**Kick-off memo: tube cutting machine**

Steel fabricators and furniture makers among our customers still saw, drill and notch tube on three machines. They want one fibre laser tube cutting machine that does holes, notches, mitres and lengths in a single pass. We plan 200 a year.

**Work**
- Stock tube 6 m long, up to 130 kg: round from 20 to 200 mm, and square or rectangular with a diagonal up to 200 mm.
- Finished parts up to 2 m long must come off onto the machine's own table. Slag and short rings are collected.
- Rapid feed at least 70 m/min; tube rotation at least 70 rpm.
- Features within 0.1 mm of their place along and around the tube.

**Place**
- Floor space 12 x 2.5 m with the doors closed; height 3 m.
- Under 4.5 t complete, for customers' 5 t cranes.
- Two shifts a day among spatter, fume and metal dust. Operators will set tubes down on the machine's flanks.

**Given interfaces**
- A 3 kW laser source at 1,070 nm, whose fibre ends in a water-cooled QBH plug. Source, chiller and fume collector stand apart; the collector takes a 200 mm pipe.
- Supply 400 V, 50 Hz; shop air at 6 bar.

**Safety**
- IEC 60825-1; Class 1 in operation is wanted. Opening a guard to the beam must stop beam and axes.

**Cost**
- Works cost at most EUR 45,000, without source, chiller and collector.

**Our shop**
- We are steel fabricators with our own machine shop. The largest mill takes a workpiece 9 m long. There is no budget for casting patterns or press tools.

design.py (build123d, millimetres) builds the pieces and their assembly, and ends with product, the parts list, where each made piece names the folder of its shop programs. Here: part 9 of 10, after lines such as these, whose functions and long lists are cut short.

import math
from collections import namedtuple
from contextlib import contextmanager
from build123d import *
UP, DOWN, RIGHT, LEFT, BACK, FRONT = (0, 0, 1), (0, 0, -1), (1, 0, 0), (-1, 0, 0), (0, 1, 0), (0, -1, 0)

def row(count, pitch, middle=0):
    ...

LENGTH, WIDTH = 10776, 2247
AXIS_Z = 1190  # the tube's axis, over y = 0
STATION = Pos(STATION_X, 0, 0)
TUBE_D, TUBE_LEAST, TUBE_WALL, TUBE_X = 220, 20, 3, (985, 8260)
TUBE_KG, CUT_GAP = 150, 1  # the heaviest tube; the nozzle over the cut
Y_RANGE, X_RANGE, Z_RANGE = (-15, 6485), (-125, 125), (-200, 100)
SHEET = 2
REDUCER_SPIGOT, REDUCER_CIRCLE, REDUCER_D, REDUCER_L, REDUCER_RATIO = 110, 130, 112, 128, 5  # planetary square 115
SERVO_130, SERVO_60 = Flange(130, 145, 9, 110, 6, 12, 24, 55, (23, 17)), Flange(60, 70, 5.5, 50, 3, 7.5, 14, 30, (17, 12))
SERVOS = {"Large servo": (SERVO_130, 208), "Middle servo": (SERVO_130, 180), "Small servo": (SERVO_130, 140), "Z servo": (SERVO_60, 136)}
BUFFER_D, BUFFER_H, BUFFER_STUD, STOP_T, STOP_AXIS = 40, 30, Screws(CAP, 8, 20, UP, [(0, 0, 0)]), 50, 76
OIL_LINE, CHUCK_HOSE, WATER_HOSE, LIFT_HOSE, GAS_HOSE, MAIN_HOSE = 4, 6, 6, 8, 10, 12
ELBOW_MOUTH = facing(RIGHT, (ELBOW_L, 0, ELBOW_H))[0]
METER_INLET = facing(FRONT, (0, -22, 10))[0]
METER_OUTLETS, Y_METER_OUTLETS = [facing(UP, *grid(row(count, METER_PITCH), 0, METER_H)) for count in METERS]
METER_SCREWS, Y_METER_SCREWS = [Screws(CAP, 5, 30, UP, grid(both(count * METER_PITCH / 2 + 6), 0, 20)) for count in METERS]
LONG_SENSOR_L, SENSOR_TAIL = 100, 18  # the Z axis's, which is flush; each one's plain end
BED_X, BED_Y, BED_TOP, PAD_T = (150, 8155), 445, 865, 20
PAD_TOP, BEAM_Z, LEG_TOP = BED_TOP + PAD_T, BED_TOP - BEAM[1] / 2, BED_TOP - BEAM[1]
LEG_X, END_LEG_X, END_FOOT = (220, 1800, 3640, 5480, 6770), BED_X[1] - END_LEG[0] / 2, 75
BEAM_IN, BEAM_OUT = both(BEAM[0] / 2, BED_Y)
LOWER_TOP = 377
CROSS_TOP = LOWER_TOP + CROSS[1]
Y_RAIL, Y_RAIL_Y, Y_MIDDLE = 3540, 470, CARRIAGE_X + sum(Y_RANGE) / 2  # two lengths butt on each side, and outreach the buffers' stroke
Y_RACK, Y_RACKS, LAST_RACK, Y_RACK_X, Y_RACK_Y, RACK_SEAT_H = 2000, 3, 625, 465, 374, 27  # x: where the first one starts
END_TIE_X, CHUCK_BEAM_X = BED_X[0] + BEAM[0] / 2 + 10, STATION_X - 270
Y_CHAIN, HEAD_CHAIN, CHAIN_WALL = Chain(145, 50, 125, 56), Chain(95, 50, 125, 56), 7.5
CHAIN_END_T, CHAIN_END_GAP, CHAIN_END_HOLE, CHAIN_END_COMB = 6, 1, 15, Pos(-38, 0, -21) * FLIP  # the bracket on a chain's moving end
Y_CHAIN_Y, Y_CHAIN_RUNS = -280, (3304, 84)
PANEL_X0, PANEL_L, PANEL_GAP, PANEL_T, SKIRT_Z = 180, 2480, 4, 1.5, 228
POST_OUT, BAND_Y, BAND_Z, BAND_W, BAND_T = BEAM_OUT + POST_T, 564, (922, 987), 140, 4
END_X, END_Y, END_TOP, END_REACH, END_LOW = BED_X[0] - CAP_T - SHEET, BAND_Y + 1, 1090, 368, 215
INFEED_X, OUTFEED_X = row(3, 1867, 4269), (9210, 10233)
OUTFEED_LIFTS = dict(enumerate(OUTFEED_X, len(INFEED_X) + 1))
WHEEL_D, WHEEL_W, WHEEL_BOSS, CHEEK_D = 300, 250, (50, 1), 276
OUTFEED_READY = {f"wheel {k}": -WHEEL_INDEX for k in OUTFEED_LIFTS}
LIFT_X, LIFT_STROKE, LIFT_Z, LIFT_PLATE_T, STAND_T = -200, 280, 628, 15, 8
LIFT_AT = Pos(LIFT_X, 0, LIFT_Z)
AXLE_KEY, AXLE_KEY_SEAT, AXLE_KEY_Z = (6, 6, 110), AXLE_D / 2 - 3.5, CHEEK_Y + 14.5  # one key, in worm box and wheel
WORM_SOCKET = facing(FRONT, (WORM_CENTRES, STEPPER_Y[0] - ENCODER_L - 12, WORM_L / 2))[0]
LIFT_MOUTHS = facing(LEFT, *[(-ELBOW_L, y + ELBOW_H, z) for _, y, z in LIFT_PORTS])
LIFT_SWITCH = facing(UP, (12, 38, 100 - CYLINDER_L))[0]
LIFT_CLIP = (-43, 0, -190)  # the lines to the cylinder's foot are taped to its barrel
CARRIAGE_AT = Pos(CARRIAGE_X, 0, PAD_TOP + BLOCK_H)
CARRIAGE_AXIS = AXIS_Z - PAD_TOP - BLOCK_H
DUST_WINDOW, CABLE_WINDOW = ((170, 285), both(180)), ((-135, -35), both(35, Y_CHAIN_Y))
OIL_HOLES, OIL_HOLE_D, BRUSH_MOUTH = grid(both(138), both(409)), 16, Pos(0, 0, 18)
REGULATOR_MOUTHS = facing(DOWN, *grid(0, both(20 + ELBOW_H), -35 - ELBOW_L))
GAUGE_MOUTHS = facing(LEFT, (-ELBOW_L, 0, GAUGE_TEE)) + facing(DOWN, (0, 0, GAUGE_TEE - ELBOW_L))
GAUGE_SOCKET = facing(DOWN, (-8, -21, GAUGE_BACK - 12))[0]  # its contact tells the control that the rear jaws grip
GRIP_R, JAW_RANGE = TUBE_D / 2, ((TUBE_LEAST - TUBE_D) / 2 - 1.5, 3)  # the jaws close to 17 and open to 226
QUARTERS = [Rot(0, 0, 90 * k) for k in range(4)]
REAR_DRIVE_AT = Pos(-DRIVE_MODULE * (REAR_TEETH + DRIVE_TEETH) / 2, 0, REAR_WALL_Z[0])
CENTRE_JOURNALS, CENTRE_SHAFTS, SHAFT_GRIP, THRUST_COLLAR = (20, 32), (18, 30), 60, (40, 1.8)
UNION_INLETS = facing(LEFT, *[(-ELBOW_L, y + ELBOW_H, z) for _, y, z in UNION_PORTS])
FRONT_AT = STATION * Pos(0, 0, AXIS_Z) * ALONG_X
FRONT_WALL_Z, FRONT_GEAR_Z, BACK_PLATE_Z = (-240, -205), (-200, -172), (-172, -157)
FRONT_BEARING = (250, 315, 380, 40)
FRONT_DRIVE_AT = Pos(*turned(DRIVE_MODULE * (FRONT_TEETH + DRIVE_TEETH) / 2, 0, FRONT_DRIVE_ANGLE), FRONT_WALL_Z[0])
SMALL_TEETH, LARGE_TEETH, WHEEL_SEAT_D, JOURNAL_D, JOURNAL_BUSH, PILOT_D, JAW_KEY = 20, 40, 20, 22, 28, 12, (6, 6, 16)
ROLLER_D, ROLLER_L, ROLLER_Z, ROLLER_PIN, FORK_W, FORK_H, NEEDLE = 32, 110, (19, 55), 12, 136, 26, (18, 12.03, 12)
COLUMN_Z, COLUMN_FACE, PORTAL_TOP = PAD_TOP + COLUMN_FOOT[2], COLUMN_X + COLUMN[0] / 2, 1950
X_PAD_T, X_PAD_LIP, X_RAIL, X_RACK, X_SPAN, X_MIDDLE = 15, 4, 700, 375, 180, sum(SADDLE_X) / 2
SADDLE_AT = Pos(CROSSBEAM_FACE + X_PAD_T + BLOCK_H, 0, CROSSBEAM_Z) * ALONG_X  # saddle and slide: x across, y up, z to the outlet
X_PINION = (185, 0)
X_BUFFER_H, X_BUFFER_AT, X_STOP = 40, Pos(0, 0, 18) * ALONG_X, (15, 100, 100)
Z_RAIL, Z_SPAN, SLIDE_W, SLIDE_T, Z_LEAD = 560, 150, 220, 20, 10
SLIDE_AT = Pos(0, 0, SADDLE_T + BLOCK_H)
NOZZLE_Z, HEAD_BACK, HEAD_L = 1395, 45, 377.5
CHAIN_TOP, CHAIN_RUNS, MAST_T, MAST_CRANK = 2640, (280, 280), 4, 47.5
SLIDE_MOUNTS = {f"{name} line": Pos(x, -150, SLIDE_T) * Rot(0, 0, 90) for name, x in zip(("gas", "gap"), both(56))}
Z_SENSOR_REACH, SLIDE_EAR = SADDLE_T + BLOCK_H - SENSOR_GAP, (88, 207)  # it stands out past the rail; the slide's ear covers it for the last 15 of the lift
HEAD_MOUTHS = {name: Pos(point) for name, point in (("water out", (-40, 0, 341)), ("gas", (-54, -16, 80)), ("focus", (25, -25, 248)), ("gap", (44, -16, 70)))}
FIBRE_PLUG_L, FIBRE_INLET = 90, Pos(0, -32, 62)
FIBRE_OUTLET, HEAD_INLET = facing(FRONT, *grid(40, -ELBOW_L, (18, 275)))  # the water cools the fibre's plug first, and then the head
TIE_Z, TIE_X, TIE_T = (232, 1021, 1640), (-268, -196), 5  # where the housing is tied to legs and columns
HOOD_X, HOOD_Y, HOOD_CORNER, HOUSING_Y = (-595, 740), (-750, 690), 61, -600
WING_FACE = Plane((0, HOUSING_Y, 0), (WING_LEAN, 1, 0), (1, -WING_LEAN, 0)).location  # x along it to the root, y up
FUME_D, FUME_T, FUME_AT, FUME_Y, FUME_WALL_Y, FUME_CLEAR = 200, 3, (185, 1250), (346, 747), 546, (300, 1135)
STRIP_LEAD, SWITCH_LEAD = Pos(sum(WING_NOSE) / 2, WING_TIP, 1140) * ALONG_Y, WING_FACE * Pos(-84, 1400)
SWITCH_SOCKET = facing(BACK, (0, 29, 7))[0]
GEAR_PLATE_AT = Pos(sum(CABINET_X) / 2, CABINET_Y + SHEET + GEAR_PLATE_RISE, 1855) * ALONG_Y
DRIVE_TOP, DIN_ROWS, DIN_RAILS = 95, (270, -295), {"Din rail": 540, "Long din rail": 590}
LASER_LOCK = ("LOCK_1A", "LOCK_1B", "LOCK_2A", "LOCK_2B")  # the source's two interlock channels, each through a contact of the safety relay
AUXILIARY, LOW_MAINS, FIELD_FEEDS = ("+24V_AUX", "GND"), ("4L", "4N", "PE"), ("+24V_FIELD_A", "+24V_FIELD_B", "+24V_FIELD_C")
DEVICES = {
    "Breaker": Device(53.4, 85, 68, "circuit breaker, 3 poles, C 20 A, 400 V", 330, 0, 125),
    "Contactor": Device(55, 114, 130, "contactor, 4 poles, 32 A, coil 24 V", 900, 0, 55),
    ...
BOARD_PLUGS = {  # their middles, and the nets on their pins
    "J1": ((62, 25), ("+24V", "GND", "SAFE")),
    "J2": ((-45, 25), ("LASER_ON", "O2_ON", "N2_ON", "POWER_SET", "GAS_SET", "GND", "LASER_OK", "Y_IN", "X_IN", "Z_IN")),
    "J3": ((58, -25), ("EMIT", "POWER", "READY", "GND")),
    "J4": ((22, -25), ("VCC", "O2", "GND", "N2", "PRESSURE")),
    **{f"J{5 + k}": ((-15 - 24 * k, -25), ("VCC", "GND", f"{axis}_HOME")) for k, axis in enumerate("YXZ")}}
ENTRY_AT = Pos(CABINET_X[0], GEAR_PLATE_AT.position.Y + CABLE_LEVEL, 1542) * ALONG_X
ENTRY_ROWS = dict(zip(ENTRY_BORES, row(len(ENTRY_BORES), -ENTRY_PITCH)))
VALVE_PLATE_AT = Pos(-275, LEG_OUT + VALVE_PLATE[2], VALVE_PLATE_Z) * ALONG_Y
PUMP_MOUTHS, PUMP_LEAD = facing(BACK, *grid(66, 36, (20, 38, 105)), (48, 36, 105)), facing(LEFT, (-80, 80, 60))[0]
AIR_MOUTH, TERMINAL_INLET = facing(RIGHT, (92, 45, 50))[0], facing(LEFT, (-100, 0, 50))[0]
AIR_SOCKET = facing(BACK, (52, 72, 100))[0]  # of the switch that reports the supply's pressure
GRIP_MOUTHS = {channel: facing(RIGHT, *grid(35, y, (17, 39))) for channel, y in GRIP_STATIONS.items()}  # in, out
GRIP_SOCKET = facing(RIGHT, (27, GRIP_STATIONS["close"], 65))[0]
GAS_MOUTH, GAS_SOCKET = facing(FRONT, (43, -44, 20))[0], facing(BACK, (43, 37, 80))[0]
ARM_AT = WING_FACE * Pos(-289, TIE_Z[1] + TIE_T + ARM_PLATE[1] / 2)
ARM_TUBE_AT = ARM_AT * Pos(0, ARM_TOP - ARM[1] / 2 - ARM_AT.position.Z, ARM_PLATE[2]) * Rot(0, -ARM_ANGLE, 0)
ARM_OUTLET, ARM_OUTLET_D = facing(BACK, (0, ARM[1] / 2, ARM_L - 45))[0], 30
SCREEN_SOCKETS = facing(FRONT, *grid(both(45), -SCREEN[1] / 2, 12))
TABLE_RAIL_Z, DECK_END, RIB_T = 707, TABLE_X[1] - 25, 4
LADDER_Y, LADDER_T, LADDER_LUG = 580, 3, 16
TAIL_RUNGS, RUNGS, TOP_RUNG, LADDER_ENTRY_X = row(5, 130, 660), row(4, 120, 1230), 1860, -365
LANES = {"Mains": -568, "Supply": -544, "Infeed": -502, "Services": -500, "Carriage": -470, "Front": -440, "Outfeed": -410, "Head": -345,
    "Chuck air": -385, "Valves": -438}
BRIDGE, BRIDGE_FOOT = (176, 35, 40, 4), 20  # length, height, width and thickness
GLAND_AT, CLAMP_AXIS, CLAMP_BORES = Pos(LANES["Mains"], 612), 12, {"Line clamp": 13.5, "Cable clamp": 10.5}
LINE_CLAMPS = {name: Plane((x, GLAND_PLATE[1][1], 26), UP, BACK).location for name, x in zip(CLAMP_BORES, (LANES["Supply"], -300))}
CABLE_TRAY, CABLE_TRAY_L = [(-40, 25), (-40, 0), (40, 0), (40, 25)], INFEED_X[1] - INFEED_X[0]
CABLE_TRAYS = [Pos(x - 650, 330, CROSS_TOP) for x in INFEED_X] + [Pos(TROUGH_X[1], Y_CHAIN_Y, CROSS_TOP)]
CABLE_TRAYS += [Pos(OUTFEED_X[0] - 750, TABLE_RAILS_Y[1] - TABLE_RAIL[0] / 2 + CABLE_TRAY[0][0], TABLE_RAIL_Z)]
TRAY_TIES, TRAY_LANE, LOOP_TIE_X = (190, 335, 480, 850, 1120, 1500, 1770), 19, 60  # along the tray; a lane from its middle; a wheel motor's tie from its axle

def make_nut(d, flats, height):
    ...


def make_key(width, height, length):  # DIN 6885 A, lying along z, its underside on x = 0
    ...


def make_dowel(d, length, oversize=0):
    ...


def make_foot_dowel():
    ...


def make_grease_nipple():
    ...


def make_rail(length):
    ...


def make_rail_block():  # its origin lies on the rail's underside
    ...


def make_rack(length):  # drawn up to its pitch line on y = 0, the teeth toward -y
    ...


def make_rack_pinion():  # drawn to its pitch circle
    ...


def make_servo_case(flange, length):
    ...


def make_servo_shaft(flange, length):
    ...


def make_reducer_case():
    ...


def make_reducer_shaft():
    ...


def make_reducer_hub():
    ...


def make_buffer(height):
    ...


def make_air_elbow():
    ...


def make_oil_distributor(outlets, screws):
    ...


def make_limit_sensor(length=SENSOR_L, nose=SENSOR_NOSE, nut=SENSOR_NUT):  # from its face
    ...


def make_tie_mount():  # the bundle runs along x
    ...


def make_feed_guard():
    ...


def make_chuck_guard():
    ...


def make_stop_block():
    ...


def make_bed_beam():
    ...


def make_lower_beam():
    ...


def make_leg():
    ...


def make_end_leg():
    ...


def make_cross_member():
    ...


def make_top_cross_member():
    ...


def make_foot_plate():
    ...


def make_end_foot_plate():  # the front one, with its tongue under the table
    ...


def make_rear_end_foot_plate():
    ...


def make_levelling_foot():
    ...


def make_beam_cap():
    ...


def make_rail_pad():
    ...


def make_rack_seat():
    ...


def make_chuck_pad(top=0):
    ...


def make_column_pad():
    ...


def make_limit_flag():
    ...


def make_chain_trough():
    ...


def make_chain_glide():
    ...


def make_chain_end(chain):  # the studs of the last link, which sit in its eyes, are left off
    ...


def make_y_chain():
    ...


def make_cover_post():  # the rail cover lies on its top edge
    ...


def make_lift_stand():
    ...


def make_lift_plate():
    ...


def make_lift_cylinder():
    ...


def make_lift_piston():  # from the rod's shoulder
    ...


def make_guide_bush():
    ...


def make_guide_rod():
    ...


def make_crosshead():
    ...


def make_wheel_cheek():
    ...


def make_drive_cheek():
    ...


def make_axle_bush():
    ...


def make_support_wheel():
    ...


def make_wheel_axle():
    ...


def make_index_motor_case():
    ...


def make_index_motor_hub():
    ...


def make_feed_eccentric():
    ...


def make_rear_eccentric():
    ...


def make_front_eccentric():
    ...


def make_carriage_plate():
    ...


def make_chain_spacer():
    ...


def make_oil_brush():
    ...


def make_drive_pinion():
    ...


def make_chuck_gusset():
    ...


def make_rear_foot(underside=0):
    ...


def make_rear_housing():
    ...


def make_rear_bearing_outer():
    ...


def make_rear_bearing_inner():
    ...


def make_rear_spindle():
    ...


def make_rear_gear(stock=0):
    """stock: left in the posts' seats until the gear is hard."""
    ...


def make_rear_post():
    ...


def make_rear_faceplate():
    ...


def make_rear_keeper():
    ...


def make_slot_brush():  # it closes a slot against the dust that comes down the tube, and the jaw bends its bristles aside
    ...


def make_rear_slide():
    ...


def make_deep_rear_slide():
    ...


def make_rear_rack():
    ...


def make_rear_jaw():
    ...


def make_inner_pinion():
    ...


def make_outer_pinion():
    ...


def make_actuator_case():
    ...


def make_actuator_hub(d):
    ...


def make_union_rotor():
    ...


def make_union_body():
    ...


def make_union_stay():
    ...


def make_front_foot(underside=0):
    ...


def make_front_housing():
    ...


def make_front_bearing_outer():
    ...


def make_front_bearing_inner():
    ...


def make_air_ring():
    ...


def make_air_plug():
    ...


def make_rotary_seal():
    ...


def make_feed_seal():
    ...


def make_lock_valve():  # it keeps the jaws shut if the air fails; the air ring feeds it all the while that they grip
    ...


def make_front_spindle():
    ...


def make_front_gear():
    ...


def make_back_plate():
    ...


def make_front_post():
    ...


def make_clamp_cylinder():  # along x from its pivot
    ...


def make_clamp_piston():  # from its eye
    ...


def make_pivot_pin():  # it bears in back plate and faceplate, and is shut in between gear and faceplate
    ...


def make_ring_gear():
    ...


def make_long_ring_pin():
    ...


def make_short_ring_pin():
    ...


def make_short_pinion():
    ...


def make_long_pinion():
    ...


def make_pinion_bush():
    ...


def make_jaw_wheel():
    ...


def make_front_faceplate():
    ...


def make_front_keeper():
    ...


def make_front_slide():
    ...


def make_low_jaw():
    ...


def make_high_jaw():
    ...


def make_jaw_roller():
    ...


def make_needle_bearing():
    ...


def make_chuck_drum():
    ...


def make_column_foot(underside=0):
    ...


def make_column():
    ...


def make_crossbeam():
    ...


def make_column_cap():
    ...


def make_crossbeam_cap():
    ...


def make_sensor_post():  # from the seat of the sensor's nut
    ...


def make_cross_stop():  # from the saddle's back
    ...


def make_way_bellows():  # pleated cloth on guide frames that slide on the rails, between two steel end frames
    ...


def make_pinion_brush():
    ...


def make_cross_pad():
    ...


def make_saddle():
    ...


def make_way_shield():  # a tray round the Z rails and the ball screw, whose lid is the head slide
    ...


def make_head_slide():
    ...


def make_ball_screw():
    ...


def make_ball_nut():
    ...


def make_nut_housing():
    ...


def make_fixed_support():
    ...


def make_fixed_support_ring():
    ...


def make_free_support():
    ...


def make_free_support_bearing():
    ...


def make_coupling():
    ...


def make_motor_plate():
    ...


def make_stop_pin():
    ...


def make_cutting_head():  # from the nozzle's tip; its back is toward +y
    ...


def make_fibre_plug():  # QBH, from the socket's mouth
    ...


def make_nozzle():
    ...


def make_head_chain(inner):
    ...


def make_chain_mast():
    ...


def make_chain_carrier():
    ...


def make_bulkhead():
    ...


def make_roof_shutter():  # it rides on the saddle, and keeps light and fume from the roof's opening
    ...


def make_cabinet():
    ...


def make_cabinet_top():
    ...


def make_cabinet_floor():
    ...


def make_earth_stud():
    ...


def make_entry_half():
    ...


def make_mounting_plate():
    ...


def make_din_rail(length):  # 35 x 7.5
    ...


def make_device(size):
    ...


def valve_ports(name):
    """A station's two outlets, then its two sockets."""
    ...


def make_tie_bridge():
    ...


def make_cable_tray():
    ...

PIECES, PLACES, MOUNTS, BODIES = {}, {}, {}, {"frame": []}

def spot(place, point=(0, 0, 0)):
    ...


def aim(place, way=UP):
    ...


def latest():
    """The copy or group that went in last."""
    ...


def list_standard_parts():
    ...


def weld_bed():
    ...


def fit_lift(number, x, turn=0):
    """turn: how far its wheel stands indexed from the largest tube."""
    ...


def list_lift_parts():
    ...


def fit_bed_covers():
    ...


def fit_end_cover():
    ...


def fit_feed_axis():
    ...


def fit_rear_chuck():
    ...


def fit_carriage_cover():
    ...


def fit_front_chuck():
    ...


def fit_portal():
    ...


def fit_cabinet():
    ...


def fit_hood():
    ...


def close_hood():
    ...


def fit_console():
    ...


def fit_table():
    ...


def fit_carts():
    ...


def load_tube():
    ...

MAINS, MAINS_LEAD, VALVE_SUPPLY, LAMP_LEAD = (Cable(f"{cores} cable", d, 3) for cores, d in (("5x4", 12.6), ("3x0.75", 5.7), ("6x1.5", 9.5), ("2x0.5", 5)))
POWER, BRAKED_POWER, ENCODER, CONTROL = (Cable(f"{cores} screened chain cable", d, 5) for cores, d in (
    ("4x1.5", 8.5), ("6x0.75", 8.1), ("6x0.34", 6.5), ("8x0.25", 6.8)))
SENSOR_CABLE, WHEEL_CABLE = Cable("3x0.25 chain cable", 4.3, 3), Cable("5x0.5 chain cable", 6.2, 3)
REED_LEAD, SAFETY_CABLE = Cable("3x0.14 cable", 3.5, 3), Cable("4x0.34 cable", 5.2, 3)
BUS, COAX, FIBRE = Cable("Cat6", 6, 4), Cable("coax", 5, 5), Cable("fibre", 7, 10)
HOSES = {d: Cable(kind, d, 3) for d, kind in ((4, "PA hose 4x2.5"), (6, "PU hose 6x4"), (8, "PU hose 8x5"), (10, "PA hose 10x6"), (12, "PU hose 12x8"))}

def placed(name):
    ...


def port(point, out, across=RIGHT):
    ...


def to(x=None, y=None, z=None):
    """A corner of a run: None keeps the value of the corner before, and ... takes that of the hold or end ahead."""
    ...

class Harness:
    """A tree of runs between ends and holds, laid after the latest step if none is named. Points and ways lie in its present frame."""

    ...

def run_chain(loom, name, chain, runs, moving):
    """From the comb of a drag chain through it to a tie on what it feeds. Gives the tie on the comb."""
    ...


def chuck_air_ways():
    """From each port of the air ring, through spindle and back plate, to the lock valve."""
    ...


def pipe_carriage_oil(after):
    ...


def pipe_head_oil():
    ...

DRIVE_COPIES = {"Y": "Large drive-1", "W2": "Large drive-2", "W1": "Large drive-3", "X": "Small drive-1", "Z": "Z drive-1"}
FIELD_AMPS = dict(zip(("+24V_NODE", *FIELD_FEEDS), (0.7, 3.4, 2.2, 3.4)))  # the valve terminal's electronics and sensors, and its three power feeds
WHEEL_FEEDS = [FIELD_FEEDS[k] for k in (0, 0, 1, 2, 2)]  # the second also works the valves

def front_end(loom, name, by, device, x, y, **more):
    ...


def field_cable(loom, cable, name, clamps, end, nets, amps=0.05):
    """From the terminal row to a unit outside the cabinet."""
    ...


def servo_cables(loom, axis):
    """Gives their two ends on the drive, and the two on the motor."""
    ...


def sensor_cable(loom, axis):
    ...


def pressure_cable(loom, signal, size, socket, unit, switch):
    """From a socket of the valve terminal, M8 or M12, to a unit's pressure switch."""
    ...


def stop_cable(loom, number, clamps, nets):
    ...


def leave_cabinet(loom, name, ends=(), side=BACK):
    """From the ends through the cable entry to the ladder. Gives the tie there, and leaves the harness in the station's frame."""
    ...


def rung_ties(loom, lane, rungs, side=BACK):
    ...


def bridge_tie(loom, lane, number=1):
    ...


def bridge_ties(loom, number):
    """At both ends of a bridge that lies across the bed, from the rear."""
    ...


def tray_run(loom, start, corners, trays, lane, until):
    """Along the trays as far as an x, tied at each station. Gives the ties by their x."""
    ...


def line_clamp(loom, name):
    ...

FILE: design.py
def outside(loom, name, grip):
    """Where a line leaves the machine on the floor, for the mains, the laser source or the chiller."""
    loom.end(name, "open", "Valve plate-1", VALVE_PLATE_AT.inverse() * port((grip.position.X, FUME_Y[1] + 20, 15), FRONT))
    del loom.entry["ends"][name]["on"]
    return name


def wire_supports(name, axles, first, after):
    with Harness(f"{name} supports", STATION, after) as loom:
        fan = loom.hold("valves", (LANES[name], LADDER_Y, BED_TOP - 20), UP)
        bridge, drop = loom.run(fan, to(z=...), bridge_tie(loom, name)), [to(y=BEAM_IN - 30), to(z=...)]
        way = 1 if name == "Outfeed" else -1
        if way > 0:  # under the front chuck, and over the slag cart
            bridge = loom.run(bridge, *drop, loom.tie_on("bridge 3", "Tie bridge-3", Pos(0, 0, BRIDGE[1]) * QUARTERS[1]))
            loom.close_after("Y chain-1", bridge)
            drop = [to(x=10), to(150, 455, TABLE_RAIL_Z + 25)]
        ties = tray_run(loom, bridge, drop, (5,) if way > 0 else (3, 2, 1), TRAY_LANE, (axles[-1] + LOOP_TIE_X - 75 if way > 0 else axles[0] + LIFT_X))
        if way > 0:  # before the deck goes on
            loom.close_after(f"@support {max(OUTFEED_LIFTS)}", *ties.values())
        _, lane, floor = spot(CABLE_TRAYS[-(way > 0)], (0, TRAY_LANE, 0))
        lip, over = lane - TRAY_LANE + CABLE_TRAY[0][0], floor + 58
        for n, x in enumerate(axles, first):
            def branch(to_x):
                return min(ties.items(), key=lambda tie: (x + to_x - 75 * way - tie[0]) * way % LENGTH)[1], (to_x, lane, over)

            loom.frame, ports, cylinder = Pos(x, 0, 0), valve_ports(f"lift {n}"), f"Lift cylinder-{n}"
            raises, lowers = [loom.hose(f"{channel} {n}", LIFT_HOSE, ("Valve terminal-1", mouth), (cylinder, sink)) for channel, mouth, sink in zip(
                ("raise", "lower"), ports, LIFT_MOUTHS)]
            nets = ("+24V_NODE", None, "GND", f"DOWN_{n}")
            reed = loom.cable(REED_LEAD, loom.end(f"reed {n}", "lead", cylinder, LIFT_SWITCH),
                loom.end(f"input {n}", "M8 4", "Valve terminal-1", ports[2], nets, keyed="numbered sleeves"), filter(None, nets), 0.02)[::-1]
            motor = loom.cable(WHEEL_CABLE, loom.end(f"output {n}", "M12 5", "Valve terminal-1", ports[3], keyed="numbered sleeves"),
                loom.end(f"wheel motor {n}", "M12 5", f"Index motor case-{n}", WORM_SOCKET),
                {"+24V_NODE": 0.05, WHEEL_FEEDS[n - 1]: 1.7, "GND": 0.05, f"DATA_{n}": 0.02, "GND_FIELD": 1.7})  # IO-Link class B: it reports its angle
            for start, _ in (raises, lowers, reed, motor):
                loom.run(start, fan)
            loom.run(*branch(LIFT_X - 115), to(y=lip - 40), to(y=190, z=...), to(y=...), lowers[1])
            fork = loom.run(*branch(LIFT_X - 130), to(y=lip - 40), to(y=40, z=CROSS_TOP - 30), (..., ..., CROSS_TOP - 80),
                loom.hold(f"cylinder {n}", spot(LIFT_AT, LIFT_CLIP), DOWN, by="tape", on=cylinder))
            loom.run(fork, to(z=LOWER_TOP), (LIFT_X - 90, ..., LOWER_TOP - 70), to(z=...), raises[1])
            loom.run(fork, to(z=LOWER_TOP + 35), to(y=55, z=LOWER_TOP), (..., ..., LOWER_TOP - 20), reed[1])
            loop = loom.tie(f"loop {n}", f"Cable tray-{5 if way > 0 else n}", (LOOP_TIE_X, lip, floor + 16), DOWN, FRONT)
            loom.run(*branch(LOOP_TIE_X), to(y=...), loop)
            loom.run(loop, to(z=floor - 100), to(..., ...), motor[1], radius=WHEEL_D / 2)
            loom.close_after(f"@support {n}", *[end for _, end in (raises, lowers, reed, motor)], fork)


def wire_valves():
    with Harness("Valves") as loom:
        (_, _, power_at, bus_at), laser = valve_ports("supply"), outside(loom, "laser source", LINE_CLAMPS["Cable clamp"])
        lines = [
            field_cable(loom, VALVE_SUPPLY, "valve", "lower", loom.end("valve supply", "M17 6", "Valve terminal-1", power_at),
                {"GND": 0.7, **FIELD_AMPS, "GND_FIELD": 9}),
            loom.cable(BUS, front_end(loom, "bus to valves", "RJ45", "Bus module", -15, -14), loom.end("valve bus", "M12 4", "Valve terminal-1", bus_at)),
            field_cable(loom, MAINS_LEAD, "pump", "lower", loom.end("pump", "screw", "Oil pump-1", PUMP_LEAD), LOW_MAINS, 0.2),
            loom.cable(CONTROL, loom.board_end("J4"), loom.end("gas valves", "M12 5", "Gas valve block-1", GAS_SOCKET), BOARD_PLUGS["J4"][1], 0.4),
            field_cable(loom, SAFETY_CABLE, "laser interlock", "lower", laser, LASER_LOCK),
            loom.cable(CONTROL, loom.board_end("J3"), laser, BOARD_PLUGS["J3"][1], 0.02)]
        inside, (supply, bus, pump, gas, *_) = zip(*lines)
        upper = loom.run(leave_cabinet(loom, "Valves", inside), to(x=...), *rung_ties(loom, "Valves", RUNGS[2::-1]),
            loom.hold("upper", (-325, 620, 860), DOWN))
        lower, lowest = [loom.pad("Valve plate-1", (-270, VALVE_PLATE_AT.position.Y, z), DOWN, BACK) for z in (590, 410)]
        for end in (supply, bus):
            loom.run(upper, end)
        loom.run(upper, to(z=815), (..., 535, 690), lower)
        loom.run(lower, to(z=555), to(y=..., z=...), pump)
        loom.run(lower, to(z=545), (..., ..., 480), gas)
        loom.run(lower, lowest, to(z=360), (..., ..., 305), line_clamp(loom, "Cable clamp"), to(z=...), laser)
        loom.close_after("Valve plate-1", lower)
    with Harness("Chuck air", STATION) as loom:
        loom.run(*loom.hose("main", MAIN_HOSE, ("Air unit-1", AIR_MOUTH), ("Valve terminal-1", TERMINAL_INLET)))
        fan, ties = loom.hold("valves", (-350, 555, BED_TOP - 50), UP), rung_ties(loom, "Chuck air", RUNGS[:3], FRONT)
        reducer, ring = [STATION.inverse() * FRONT_AT * place for place in (FRONT_DRIVE_AT, Rot(0, 0, 52))]
        clip = loom.pad("Reducer case-3", spot(reducer, (0, -REDUCER_D / 2, -80)), FRONT, DOWN)
        fork = loom.pad("Front bearing outer-1", spot(ring, (FRONT_BEARING[2] / 2, 0, FRONT_WALL_Z[0] - 30)), aim(ring, BACK), aim(ring, RIGHT))
        loom.run(fan, to(y=..., z=RUNGS[0] - 90), *ties, to(z=...), to(y=340), clip, fork)
        ports = valve_ports("front chuck")
        start, end = loom.hose("grip", CHUCK_HOSE, ("Valve terminal-1", ports[0]), ("Grip regulator-1", GRIP_MOUTHS["close"][0]))
        loom.run(start, to(z=BEAM_Z - 30), to(x=-260), (-200, ..., ...), end)
        start, end = loom.hose("release", CHUCK_HOSE, ("Valve terminal-1", ports[1]), ("Grip regulator-1", GRIP_MOUTHS["open"][0]))
        loom.run(start, to(z=BEAM_Z - 40), (-295, ..., BEAM_Z), (-255, ..., ...), end)
        start, end = pressure_cable(loom, "FRONT_GRIP", 8, ports[2], "Grip regulator-1", GRIP_SOCKET)
        loom.run(start, to(y=580, z=BEAM_Z + 40), to(x=-260), (-210, ..., ...), end)
        start, end = pressure_cable(loom, "AIR_ON", 12, ports[3], "Air unit-1", AIR_SOCKET)
        loom.run(start, to(z=BEAM_Z), to(y=660), to(x=...), to(y=...), end)
        for k, (channel, corners) in enumerate((("close", []), ("open", [to(x=-175), to(x=-240, z=BEAM_Z + CHUCK_HOSE)])), 1):
            start, end = loom.hose(channel, CHUCK_HOSE, ("Grip regulator-1", GRIP_MOUTHS[channel][1]), (f"Air elbow-{k}", ELBOW_MOUTH))
            loom.run(start, *corners, to(x=...), fan)
            loom.run(fork, (FRONT_WALL_Z[0] - 40, ..., ...), end)
        start, end = loom.hose("gear oil", OIL_LINE, ("Oil pump-1", PUMP_MOUTHS[3]), ("Oil brush-3", BRUSH_MOUTH))
        loom.run(start, to(z=510), (-370, 645, 600), to(z=730), fan)
        loom.run(fork, (FRONT_WALL_Z[0] - 55, ..., ...), end)
        loom.close_after("@W1 reducer", clip)
        loom.close_after("Front bearing outer-1", fork)


def wire_front():
    with Harness("Front chuck and console", after="Stop button nut-1") as loom:
        inside, plugs = servo_cables(loom, "W1")
        lines = [
            loom.cable(BUS, front_end(loom, "bus in", "RJ45", "Bus module", 15, -14), loom.end("computer bus", "RJ45", "Panel computer-1", SCREEN_SOCKETS[0])),
            field_cable(loom, MAINS_LEAD, "computer", "upper", loom.end("computer mains", "screw", "Panel computer-1", SCREEN_SOCKETS[1]), LOW_MAINS, 0.5),
            stop_cable(loom, 1, "lower", ("S11", "STOP_1", "S21", "STOP_2")),
            field_cable(loom, SAFETY_CABLE, "door", "lower", loom.end("door switch", "M8 4", "Door switch-1", SWITCH_SOCKET), ("END_1", "DOOR_1", "END_2", "DOOR_2")),
            field_cable(loom, LAMP_LEAD, "light", "lower", loom.end("light", "solder", "Light strip-1", port((0, 0, STRIP_LEAD.position.Z - SKIRT_Z), BACK)),
                AUXILIARY, 0.85)]
        more, (*console, door, light) = zip(*lines)
        top, ties = leave_cabinet(loom, "Front", [*inside, *more], side=FRONT), rung_ties(loom, "Front", RUNGS[::-1], FRONT)
        rib = loom.tie_on("wing rib", MOUNTS["wing rib"])
        loom.run(top, to(x=...), *ties, to(z=...), bridge_tie(loom, "Front"), *bridge_ties(loom, 5), bridge_tie(loom, "Front", 2),
            to(y=HOUSING_Y + 45), to(x=TIE_X[0] - 60, z=...), to(x=...), rib)
        fork = loom.hold("W1", (HOOD_X[0] + 15, 330, loom.at[plugs[0]].Z), FRONT)
        loom.run(ties[0], to(z=...), to(..., BED_Y), fork)
        for plug in plugs:
            loom.run(fork, to(y=...), plug)
        fork = loom.hold("console", spot(ARM_TUBE_AT * ARM_OUTLET), UP)
        loom.run(rib, spot(ARM_AT, (0, 0, -62)), spot(ARM_TUBE_AT), spot(ARM_TUBE_AT * ARM_OUTLET, (0, 0, -44)), fork)
        for end in console:
            loom.run(fork, end)
        pads = [loom.pad("Wing outer-1", spot(SWITCH_LEAD, (0, y, -SHEET)), UP, aim(WING_FACE, DOWN)) for y in (-250, -120)]
        loom.run(rib, to(y=-690), (..., ..., 1100), *pads, *[spot(SWITCH_LEAD, (0, y, z)) for y, z in ((-45, -40), (0, -40), (0, 0))], to(..., ...), door)
        loom.run(rib, light)
        loom.close_after("Light strip-1", rib)
        loom.close_after("Arm backing-1", *pads)


def wire_carriage(after):
    with Harness("Carriage", after=after) as loom:
        (y_inside, y_plugs), (w_inside, w_plugs), (y_input, sensor) = servo_cables(loom, "Y"), servo_cables(loom, "W2"), sensor_cable(loom, "Y")
        feeds = [loom.hose(f"{channel} feed", CHUCK_HOSE, ("Valve terminal-1", mouth), (f"Regulator-{k}", REGULATOR_MOUTHS[0])) for k, channel, mouth in zip(
            (1, 2), ("close", "open"), valve_ports("rear chuck"))]
        oil = loom.hose("oil", OIL_LINE, ("Oil pump-1", PUMP_MOUTHS[0]), ("Long oil distributor-1", METER_INLET))
        feeds.append(pressure_cable(loom, "REAR_GRIP", 8, valve_ports("rear chuck")[2], "Gauge-1", GAUGE_SOCKET))
        loop, button = stop_cable(loom, 2, "upper", ("STOP_1", "END_1", "STOP_2", "END_2"))
        bridge = loom.run(leave_cabinet(loom, "Carriage", [*y_inside, *w_inside, y_input, loop]), to(x=...), *rung_ties(loom, "Carriage", RUNGS[::-1]),
            to(z=...), bridge_tie(loom, "Carriage"))
        fan = loom.hold("valves", (LANES["Carriage"], 545, BED_TOP - 20), UP)
        loom.run(oil[0], to(z=520), to(x=-520, z=600), to(z=740), fan, to(z=...), bridge)
        ties = tray_run(loom, bridge, [to(y=305), to(z=CROSS_TOP + 45), to(-720, 316)], (3,), -TRAY_LANE, LEG_X[3])
        crossing = bridge_ties(loom, 4)
        approach = [loom.tie_on(f"approach {k}", "Cable tray-4", Pos(x, 0, SHEET)) for k, x in enumerate(TRAY_TIES[-3::-1], 1)]
        moving = loom.tie_on("carriage", "Wide chain end-1", CHAIN_END_COMB)
        loom.run(ties[min(ties)], to(x=..., z=...), *crossing, to(y=...), *approach, run_chain(loom, "Y chain", Y_CHAIN, Y_CHAIN_RUNS, moving))
        loom.frame = Location()  # the stop button's cable goes on to the loading end
        onward = tray_run(loom, ties[min(ties)], (), (2, 1), -TRAY_LANE, 0)
        along = [loom.pad("Bed beam-2", (x, BEAM_IN, BEAM_Z - 40), LEFT, FRONT) for x in row(6, -250, 1065)]
        across = [loom.pad("Top cross member-1", (END_TIE_X, y, BED_TOP), FRONT, UP) for y in row(3, -220)]
        loom.run(onward[min(onward)], *along, to(x=END_REACH - 20, y=BEAM_IN - 15), to(z=BED_TOP + 25), to(..., 300), *across, to(y=...),
            to(x=END_X - 30), (..., ..., BAND_Z[0] + 25), button)
        loom.frame = CARRIAGE_AT
        riser, near, far, air, housing = mounts = loom.on_mounts("riser", "near", "far", "air", "housing edge")
        loom.run(moving, to(x=CABLE_WINDOW[0][1] - 20), to(z=...), riser)
        w_fork = loom.run(riser, to(x=-310), to(y=..., z=...), loom.hold("W2", (-246, REAR_DRIVE_AT.position.X, 177), RIGHT), radius=90)
        for plug in w_plugs:
            loom.run(w_fork, plug)
        y_fork = loom.run(riser, to(x=...), near, far, to(y=170), (-150, 190, 60), loom.hold("Y", (-130, 200, 300), UP))
        for plug in y_plugs:
            loom.run(y_fork, to(z=385), to(..., ...), plug)
        loom.run(far, to(y=135), to(x=..., z=...), oil[1])
        loom.run(riser, to(x=-235), to(y=...), air, radius=55)
        loom.run(air, to(x=50), to(z=125), to(..., ...), sensor)
        loom.run(air, housing)
        for (start, end), length in zip(feeds, (172, 188, 240)):  # long enough to push in before the cover is down
            loom.run(start, fan)
            loom.run(housing, end, length=length)
        loom.close_after("Y chain-1", *ties.values(), *onward.values(), *along, *across, *crossing, *approach)
        loom.close_after("@carriage", moving, *mounts[:-1])


def pipe_regulators(after):
    with Harness("Rear chuck air", CARRIAGE_AT, after) as loom:
        start, end = loom.hose("gauge", CHUCK_HOSE, ("Regulator-1", REGULATOR_MOUTHS[1]), ("Gauge-1", GAUGE_MOUTHS[0]))
        loom.run(start, to(x=230), (None, -410, 295), (..., -400, ...), end)
        tie, top = loom.tie_on("housing", MOUNTS["housing top"]), CARRIAGE_AXIS + SERVO_130.side / 2
        pads = [loom.pad("Middle servo case-1", (x, y, top), way, UP) for x, y, way in ((-35, -290, LEFT), (-125, -220, BACK))]
        loom.run(tie, pads[0], to(x=...), pads[1])
        for channel, source, inlet in zip(("close", "open"), (("Gauge-1", GAUGE_MOUTHS[1]), ("Regulator-2", REGULATOR_MOUTHS[1])), UNION_INLETS):
            start, end = loom.hose(channel, CHUCK_HOSE, source, ("Union body-1", inlet))
            loom.run(start, to(x=205), to(y=..., z=...), tie)
            loom.run(pads[1], to(y=-170), (..., -90, ...), end)


def wire_mains():
    with Harness("Mains") as loom:
        place = port((0, ENTRY_AT.position.Z + ENTRY_ROWS["Mains"] - GEAR_PLATE_AT.position.Z - DIN_ROWS[1], 7.5 + DEVICES["Main switch"].depth), UP)
        supply, switch = loom.cable(MAINS, outside(loom, "supply", GLAND_AT), loom.end("main switch", "ferrule", "Main switch-1", place, pitch=12),
            ("L1", "L2", "L3", "N", "PE"), 17)
        ladder = loom.run(leave_cabinet(loom, "Mains", [switch]), to(x=...), *rung_ties(loom, "Mains", (TAIL_RUNGS + RUNGS)[::-1]))
        loom.run(ladder, loom.hold("gland", spot(GLAND_AT, (0, 0, TIE_Z[0] - 18)), DOWN, by="Mains gland-1"), to(z=...), supply)

def wire_head():
    with Harness("Head") as loom:
        (x_inside, x_plugs), (z_inside, z_plugs) = servo_cables(loom, "X"), servo_cables(loom, "Z")
        head = {name: loom.end(name, {"focus": "M12 8", "gap": "SMA"}.get(name, "fitting"), "Cutting head-1", place) for name, place in HEAD_MOUTHS.items()}
        more, (x_sensor, z_sensor, *_) = zip(sensor_cable(loom, "X"), sensor_cable(loom, "Z"),
            loom.cable(COAX, front_end(loom, "gap input", "SMA", "Head controller", -22, -14), head["gap"]),
            loom.cable(CONTROL, front_end(loom, "focus output", "pluggable 3.81 8", "Head controller", 10, -14, after="Head controller-1"), head["focus"],
                [f"FOCUS_{net}" for net in ("A+", "A-", "B+", "B-", "24V", "0V", "HOME", "HEAT")], 1))
        source, fibre = outside(loom, "source and chiller", LINE_CLAMPS["Line clamp"]), loom.end("fibre", "lead", "Fibre plug-1", Pos(0, 0, FIBRE_PLUG_L))
        water = loom.end("water in", "fitting", "Fibre plug-1", FIBRE_INLET)
        for cable, end in ((FIBRE, fibre), (HOSES[WATER_HOSE], water), (HOSES[WATER_HOSE], head["water out"])):
            loom.cable(cable, source, end)
        gas = loom.cable(HOSES[GAS_HOSE], loom.end("gas valves", "fitting", "Gas valve block-1", GAS_MOUTH), head["gas"])[0]
        oil = [loom.hose(f"{axis} oil", OIL_LINE, ("Oil pump-1", PUMP_MOUTHS[k]), (f"Oil distributor-{k}", METER_INLET)) for k, axis in enumerate("XZ", 1)]
        ladder = leave_cabinet(loom, "Head", [*x_inside, *z_inside, *more])
        top, carrier, saddle, mast = loom.on_mounts("beam", "carrier", "saddle", "mast")
        x_comb, z_comb = run_chain(loom, "X chain", HEAD_CHAIN, CHAIN_RUNS, carrier), run_chain(loom, "Z chain", HEAD_CHAIN, CHAIN_RUNS, mast)

        tail = rung_ties(loom, "Supply", TAIL_RUNGS[:-1])
        loom.run(source, to(y=...), line_clamp(loom, "Line clamp"), *tail)
        loom.run(gas, to(z=255), to(..., 605), tail[0])
        for start, _ in oil:
            loom.run(start, to(z=510), (-515, 600, 560), tail[2])
        over = [to(z=...), to(..., 480), top]
        loom.run(tail[-1], to(y=612, z=870), (-505, 590, 940), (..., ..., 990), *rung_ties(loom, "Services", RUNGS, FRONT),
            *rung_ties(loom, "Head", [TOP_RUNG], FRONT), *over, x_comb)
        highest = loom.run(ladder, to(x=LANES["Carriage"]), *rung_ties(loom, "Head", [TOP_RUNG]))
        loom.run(highest, *over)
        pads = [loom.pad("Crossbeam-1", (x, y, PORTAL_TOP), way, UP) for x, y, way in ((-135, 600, RIGHT), (-60, 525, FRONT))]
        loom.run(highest, to(y=..., z=...), pads[0], to(x=...), pads[1], to(y=400), to(z=PORTAL_TOP + 135), to(..., ...), x_sensor)

        motors = loom.run(carrier, to(y=...), loom.hold("motors", (-55, 190, 2230), RIGHT))
        fork = loom.run(motors, to(x=..., z=...), loom.hold("Z", (85, 125, 2250), FRONT))
        for plug in z_plugs:
            loom.run(fork, to(..., ...), plug)
        fork = loom.run(motors, to(x=10), (-20, ..., ...), saddle, loom.hold("X", (270, X_PINION[0], 2020), RIGHT))
        for plug in x_plugs:
            loom.run(fork, to(380, ...), to(z=...), plug)
        loom.run(carrier, to(y=140), to(z=...), to(-90, ...), z_sensor)
        loop = loom.run(carrier, to(y=210), (..., None, ...), loom.hold("loop", (-45, 105, PORTAL_TOP + 60), FRONT))
        loom.run(loop, to(y=...), z_comb)
        loom.run(loop, to(y=65), (..., -30, ...), oil[0][1])

        loom.frame = STATION * SADDLE_AT * SLIDE_AT
        loom.run(mast, fibre)
        loom.run(mast, (0, 70, ...), water)
        start, end = loom.hose("water link", WATER_HOSE, ("Fibre plug-1", FIBRE_OUTLET), ("Cutting head-1", HEAD_INLET))
        loom.run(start, to(z=135), to(y=...), end)
        for end in head.values():
            ties = loom.on_mounts(*[name for name in SLIDE_MOUNTS if name.startswith(end)])
            loom.run(mast, *([(math.copysign(25, loom.at[end].Y), 40, 60), *ties] if ties else [(..., 20, ...)]), end)
        loom.run(mast, (20, 110, 40), to(y=..., z=...), oil[1][1])
        for after, names in (("Z servo case-1", z_plugs), ("Oil distributor-1", oil[0][1:]), ("Z chain-1", [z_comb]), ("Gas valve block-1", [gas]),
                (DRIVE_COPIES["X"], x_inside), ("Limit sensor-2", pads)):
            loom.close_after(after, *names)


def build_machine():
    list_standard_parts()
    list_lift_parts()
    weld_bed()
    for number, x in enumerate(INFEED_X, 1):
        fit_lift(number, x)
    fit_feed_axis()
    carriage = latest()
    fit_rear_chuck()
    pipe_carriage_oil(carriage)
    fit_front_chuck()
    fit_portal()
    pipe_head_oil()
    fit_cabinet()
    fit_hood()
    hood = latest()
    wire_mains()
    wire_head()
    wire_valves()
    wire_supports("Infeed", INFEED_X, 1, hood)
    fit_console()
    fit_table()
    table = latest()
    fit_bed_covers()
    fit_carriage_cover()
    fit_end_cover()
    wire_carriage(hood)
    pipe_regulators(hood)
    wire_front()
    wire_supports("Outfeed", OUTFEED_X, len(INFEED_X) + 1, table)
    close_hood()
    fit_carts()
    load_tube()


def show():
    cutting = AXIS_Z + TUBE_D / 2 + CUT_GAP - NOZZLE_Z
    return [{"move": {**OUTFEED_READY, "lift 1": -LIFT_STROKE, "X axis": X_RANGE[0]}, "seconds": 1},
        {"move": {"Y axis": 2200, "X axis": 0}, "seconds": 1.7},
        {"move": {"Z axis": cutting}, "seconds": 0.5},
        {"light": True, "seconds": 0.3},
        {"move": {"W1 axis": 360, "W2 axis": 360}, "seconds": 2, "steady": True},
        {"move": {"Z axis": Z_RANGE[1], "X axis": X_RANGE[1]}, "seconds": 0.7}]


def tools():
    wheels = [{"on": f"Support wheel-{k}", "at": [x, 0, AXIS_Z - TUBE_D / 2], "payload_kg": TUBE_KG / len(INFEED_X)} for k, x in enumerate(INFEED_X, 1)]
    return [{"on": "Rear faceplate-1", "at": [TUBE_X[0], 0, AXIS_Z], "payload_kg": TUBE_KG},
        {"on": "Nozzle-1", "at": spot(placed("Nozzle-1")), "payload_kg": 0}, *wheels]


def spec():
    mates = [["Rail pad-1", "rail bed 30"], ["Carriage plate-1", "square block 30 table"], ["Large servo case-1", "servo 130"],
        ["Front eccentric-1", "planetary square 115 mount", spot(FRONT_AT * FRONT_DRIVE_AT), LEFT], ["Motor plate-1", "servo 60 input"],
        ["Nut housing-1", "nut housing 16"], ["Saddle-1", "BK 12 base"], ["Saddle-1", "BF 12 base"], ["Lift plate-1", "ISO mounting 63"],
        ["Drive cheek-1", "worm box 040 drive"], ["Wheel axle-1", "keyed shaft 18"], ["Drive pinion-1", "keyed hub 32"], ["Console top-1", "22 hole"],
        ["Air unit-1", "G1/2 port"]]
    work = [{"drive": f"{chuck} grip A", "by": "fluid", "out": f"{chuck} jaw 1", "travel": JAW_RANGE[1] - JAW_RANGE[0], "newtons": newtons, "rated": rated}
        for chuck, newtons, rated in (("rear", 1500, 100_000), ("front", 800, 620_000))]
    return {"size": [LENGTH, WIDTH, CHAIN_TOP], "grams": 3_450_000,
        "volts": 400, "watts": 11_000, "mates": mates, "work": work, "flows": chuck_air_ways(),
        "loads": [{"on": "Support wheel-2", "newtons": 10 * TUBE_KG, "way": DOWN}]}


def copies(piece, shape):
    return [shape.moved(place) for place in PLACES[piece]]


if __name__ == "__main__":
    build_machine()
    assembly = Compound(children=[
        *copies("Lower beam", make_lower_beam()),  # Lower beam
        *copies("Cross member", make_cross_member()),  # Cross member
        *copies("Chain trough", make_chain_trough()),  # Chain trough
        *copies("Lift stand", make_lift_stand()),  # Lift stand
        *copies("Cable tray", make_cable_tray()),  # Cable tray
        *copies("Leg", make_leg()),  # Leg
        *copies("Foot plate", make_foot_plate()),  # Foot plate
        *copies("End leg", make_end_leg()),  # End leg
        *copies("End foot plate", make_end_foot_plate()),  # End foot plate
        *copies("Rear end foot plate", make_rear_end_foot_plate()),  # Rear end foot plate
        *copies("Bed beam", make_bed_beam()),  # Bed beam
        *copies("Top cross member", make_top_cross_member()),  # Top cross member
        *copies("Chuck pad", make_chuck_pad()),  # Chuck pad
        *copies("Tie bridge", make_tie_bridge()),  # Tie bridge
        *copies("Rack seat", make_rack_seat()),  # Rack seat
        *copies("Chain glide", make_chain_glide()),  # Chain glide
        *copies("Limit flag", make_limit_flag()),  # Limit flag
        *copies("Rail pad", make_rail_pad()),  # Rail pad
        *copies("Column pad", make_column_pad()),  # Column pad
        *copies("Beam cap", make_beam_cap()),  # Beam cap
        *copies("Stop block", make_stop_block()),  # Stop block
        *copies("Cover post", make_cover_post()),  # Cover post
        *copies("Levelling foot", make_levelling_foot()),  # Levelling foot
        *copies("Lift plate", make_lift_plate()),  # Lift plate
        *copies("Lift cylinder", make_lift_cylinder()),  # Lift cylinder
        *copies("Lift piston", make_lift_piston()),  # Lift piston
        *copies("Guide bush", make_guide_bush()),  # Guide bush
        *copies("Guide rod", make_guide_rod()),  # Guide rod
        *copies("Crosshead", make_crosshead()),  # Crosshead
        *copies("Drive cheek", make_drive_cheek()),  # Drive cheek
        *copies("Wheel cheek", make_wheel_cheek()),  # Wheel cheek
        *copies("Axle bush", make_axle_bush()),  # Axle bush
        *copies("Rod nut", make_nut(16, 24, 8)),  # Rod nut
        *copies("Support wheel", make_support_wheel()),  # Support wheel
        *copies("Wheel axle", make_wheel_axle()),  # Wheel axle
        *copies("Axle key", make_key(*AXLE_KEY)),  # Axle key
        *copies("Index motor case", make_index_motor_case()),  # Index motor case
        *copies("Index motor hub", make_index_motor_hub()),  # Index motor hub
        *copies("Y chain", make_y_chain()),  # Y chain
        *copies("Buffer", make_buffer(BUFFER_H)),  # Buffer
        *copies("Y rail", make_rail(Y_RAIL)),  # Y rail
        *copies("Rail block", make_rail_block()),  # Rail block
        *copies("Y rack", make_rack(Y_RACK)),  # Y rack
        *copies("Last Y rack", make_rack(LAST_RACK)),  # Last Y rack
        *copies("Carriage plate", make_carriage_plate()),  # Carriage plate
        *copies("Reducer case", make_reducer_case()),  # Reducer case
        *copies("Reducer shaft", make_reducer_shaft()),  # Reducer shaft
        *copies("Reducer hub", make_reducer_hub()),  # Reducer hub
        *copies("Feed eccentric", make_feed_eccentric()),  # Feed eccentric
        *copies("Rear eccentric", make_rear_eccentric()),  # Rear eccentric
        *copies("Front eccentric", make_front_eccentric()),  # Front eccentric
        *copies("Y pinion", make_rack_pinion()),  # Y pinion
        *copies("Large servo case", make_servo_case(*SERVOS["Large servo"])),  # Large servo case
        *copies("Large servo shaft", make_servo_shaft(*SERVOS["Large servo"])),  # Large servo shaft
        *copies("Oil distributor", make_oil_distributor(METER_OUTLETS, METER_SCREWS)),  # Oil distributor
        *copies("Long oil distributor", make_oil_distributor(Y_METER_OUTLETS, Y_METER_SCREWS)),  # Long oil distributor
        *copies("Oil brush", make_oil_brush()),  # Oil brush
        *copies("Limit sensor", make_limit_sensor()),  # Limit sensor
        *copies("Long limit sensor", make_limit_sensor(LONG_SENSOR_L, 0, Z_SENSOR_REACH)),  # Long limit sensor
        *copies("Tie mount", make_tie_mount()),  # Tie mount
        *copies("Feed guard", make_feed_guard()),  # Feed guard
        *copies("Chain spacer", make_chain_spacer()),  # Chain spacer
        *copies("Wide chain end", make_chain_end(Y_CHAIN)),  # Wide chain end
        *copies("Rear foot", make_rear_foot()),  # Rear foot
        *copies("Rear housing", make_rear_housing()),  # Rear housing
        *copies("Chuck gusset", make_chuck_gusset()),  # Chuck gusset
        *copies("Drive pinion", make_drive_pinion()),  # Drive pinion
        *copies("Middle servo case", make_servo_case(*SERVOS["Middle servo"])),  # Middle servo case
        *copies("Middle servo shaft", make_servo_shaft(*SERVOS["Middle servo"])),  # Middle servo shaft
        *copies("Rear bearing outer", make_rear_bearing_outer()),  # Rear bearing outer
        *copies("Rear bearing inner", make_rear_bearing_inner()),  # Rear bearing inner
        *copies("Rear spindle", make_rear_spindle()),  # Rear spindle
        *copies("Rear gear", make_rear_gear()),  # Rear gear
        *copies("Rear post", make_rear_post()),  # Rear post
        *copies("Chuck guard", make_chuck_guard()),  # Chuck guard
        *copies("Outer pinion", make_outer_pinion()),  # Outer pinion
        *copies("Inner pinion", make_inner_pinion()),  # Inner pinion
        *copies("Rear faceplate", make_rear_faceplate()),  # Rear faceplate
        *copies("Rear slide", make_rear_slide()),  # Rear slide
        *copies("Rear rack", make_rear_rack()),  # Rear rack
        *copies("Deep rear slide", make_deep_rear_slide()),  # Deep rear slide
        *copies("Rear keeper", make_rear_keeper()),  # Rear keeper
        *copies("Slot brush", make_slot_brush()),  # Slot brush
        *copies("Grease nipple", make_grease_nipple()),  # Grease nipple
        *copies("Foot dowel", make_foot_dowel()),  # Foot dowel
        *copies("Rear jaw", make_rear_jaw()),  # Rear jaw
        *copies("Outer actuator case", make_actuator_case()),  # Outer actuator case
        *copies("Outer actuator hub", make_actuator_hub(CENTRE_SHAFTS[1])),  # Outer actuator hub
        *copies("Inner actuator case", make_actuator_case()),  # Inner actuator case
        *copies("Inner actuator hub", make_actuator_hub(CENTRE_SHAFTS[0])),  # Inner actuator hub
        *copies("Union body", make_union_body()),  # Union body
        *copies("Union rotor", make_union_rotor()),  # Union rotor
        *copies("Union stay", make_union_stay()),  # Union stay
        *copies("Front foot", make_front_foot()),  # Front foot
        *copies("Front housing", make_front_housing()),  # Front housing
        *copies("Front bearing outer", make_front_bearing_outer()),  # Front bearing outer
        *copies("Front bearing inner", make_front_bearing_inner()),  # Front bearing inner
        *copies("Air ring", make_air_ring()),  # Air ring
        *copies("Air plug", make_air_plug()),  # Air plug
        *copies("Air elbow", make_air_elbow()),  # Air elbow
        *copies("Rotary seal", make_rotary_seal()),  # Rotary seal
        *copies("Front spindle", make_front_spindle()),  # Front spindle
        *copies("Back plate", make_back_plate()),  # Back plate
        *copies("Feed seal", make_feed_seal()),  # Feed seal
        *copies("Front gear", make_front_gear()),  # Front gear
        *copies("Front post", make_front_post()),  # Front post
        *copies("Lock valve", make_lock_valve()),  # Lock valve
        *copies("Clamp cylinder", make_clamp_cylinder()),  # Clamp cylinder
        *copies("Clamp piston", make_clamp_piston()),  # Clamp piston
        *copies("Pivot pin", make_pivot_pin()),  # Pivot pin
        *copies("Ring gear", make_ring_gear()),  # Ring gear
        *copies("Short ring pin", make_short_ring_pin()),  # Short ring pin
        *copies("Long ring pin", make_long_ring_pin()),  # Long ring pin
        *copies("Front faceplate", make_front_faceplate()),  # Front faceplate
        *copies("Pinion bush", make_pinion_bush()),  # Pinion bush
        *copies("Short pinion", make_short_pinion()),  # Short pinion
        *copies("Jaw key", make_key(*JAW_KEY)),  # Jaw key
        *copies("Jaw wheel", make_jaw_wheel()),  # Jaw wheel
        *copies("Front slide", make_front_slide()),  # Front slide
        *copies("Long pinion", make_long_pinion()),  # Long pinion
        *copies("Front keeper", make_front_keeper()),  # Front keeper
        *copies("Chuck drum", make_chuck_drum()),  # Chuck drum
        *copies("Jaw roller", make_jaw_roller()),  # Jaw roller
        *copies("Needle bearing", make_needle_bearing()),  # Needle bearing
        *copies("Low jaw", make_low_jaw()),  # Low jaw
        *copies("Roller pin", make_dowel(ROLLER_PIN, FORK_W)),  # Roller pin
        *copies("High jaw", make_high_jaw()),  # High jaw
        *copies("Column foot", make_column_foot()),  # Column foot
        *copies("Column", make_column()),  # Column
        *copies("Crossbeam", make_crossbeam()),  # Crossbeam
        *copies("Column cap", make_column_cap()),  # Column cap
        *copies("Crossbeam cap", make_crossbeam_cap()),  # Crossbeam cap
        *copies("Cross pad", make_cross_pad()),  # Cross pad
        *copies("Cross stop", make_cross_stop()),  # Cross stop
        *copies("Sensor post", make_sensor_post()),  # Sensor post
        *copies("Bulkhead", make_bulkhead()),  # Bulkhead
        *copies("Long buffer", make_buffer(X_BUFFER_H)),  # Long buffer
        *copies("X rail", make_rail(X_RAIL)),  # X rail
        *copies("X rack", make_rack(X_RACK)),  # X rack
        *copies("Saddle", make_saddle()),  # Saddle
        *copies("X pinion", make_rack_pinion()),  # X pinion
        *copies("Small servo case", make_servo_case(*SERVOS["Small servo"])),  # Small servo case
        *copies("Small servo shaft", make_servo_shaft(*SERVOS["Small servo"])),  # Small servo shaft
        *copies("Pinion brush", make_pinion_brush()),  # Pinion brush
        *copies("Way bellows", make_way_bellows()),  # Way bellows
        *copies("Z rail", make_rail(Z_RAIL)),  # Z rail
        *copies("Way shield", make_way_shield()),  # Way shield
        *copies("Stop pin", make_stop_pin()),  # Stop pin
        *copies("Ball screw", make_ball_screw()),  # Ball screw
        *copies("Ball nut", make_ball_nut()),  # Ball nut
        *copies("Nut housing", make_nut_housing()),  # Nut housing
        *copies("Fixed support", make_fixed_support()),  # Fixed support
        *copies("Fixed support ring", make_fixed_support_ring()),  # Fixed support ring
        *copies("Free support", make_free_support()),  # Free support
        *copies("Free support bearing", make_free_support_bearing()),  # Free support bearing
        *copies("Coupling", make_coupling()),  # Coupling
        *copies("Motor plate", make_motor_plate()),  # Motor plate
        *copies("Z servo case", make_servo_case(*SERVOS["Z servo"])),  # Z servo case
        *copies("Z servo shaft", make_servo_shaft(*SERVOS["Z servo"])),  # Z servo shaft
        *copies("Head slide", make_head_slide()),  # Head slide
        *copies("Cutting head", make_cutting_head()),  # Cutting head
        *copies("Nozzle", make_nozzle()),  # Nozzle
        *copies("Fibre plug", make_fibre_plug()),  # Fibre plug
        *copies("Chain mast", make_chain_mast()),  # Chain mast
        *copies("Chain end", make_chain_end(HEAD_CHAIN)),  # Chain end
        *copies("X chain", make_head_chain(False)),  # X chain
        *copies("Chain carrier", make_chain_carrier()),  # Chain carrier
        *copies("Z chain", make_head_chain(True)),  # Z chain
        *copies("Roof shutter", make_roof_shutter()),  # Roof shutter
        *copies("Cabinet", make_cabinet()),  # Cabinet
        *copies("Cabinet top", make_cabinet_top()),  # Cabinet top
        *copies("Cabinet floor", make_cabinet_floor()),  # Cabinet floor
        *copies("Earth stud", make_earth_stud()),  # Earth stud
        *copies("Earth nut", make_nut(6, 10, 5.2)),  # Earth nut
        *copies("Entry half", make_entry_half()),  # Entry half
        *copies("Mounting plate", make_mounting_plate()),  # Mounting plate
        *copies("Din rail", make_din_rail(DIN_RAILS["Din rail"])),  # Din rail
        *copies("Long din rail", make_din_rail(DIN_RAILS["Long din rail"])),  # Long din rail
        *copies("Breaker", make_device(DEVICES["Breaker"])),  # Breaker
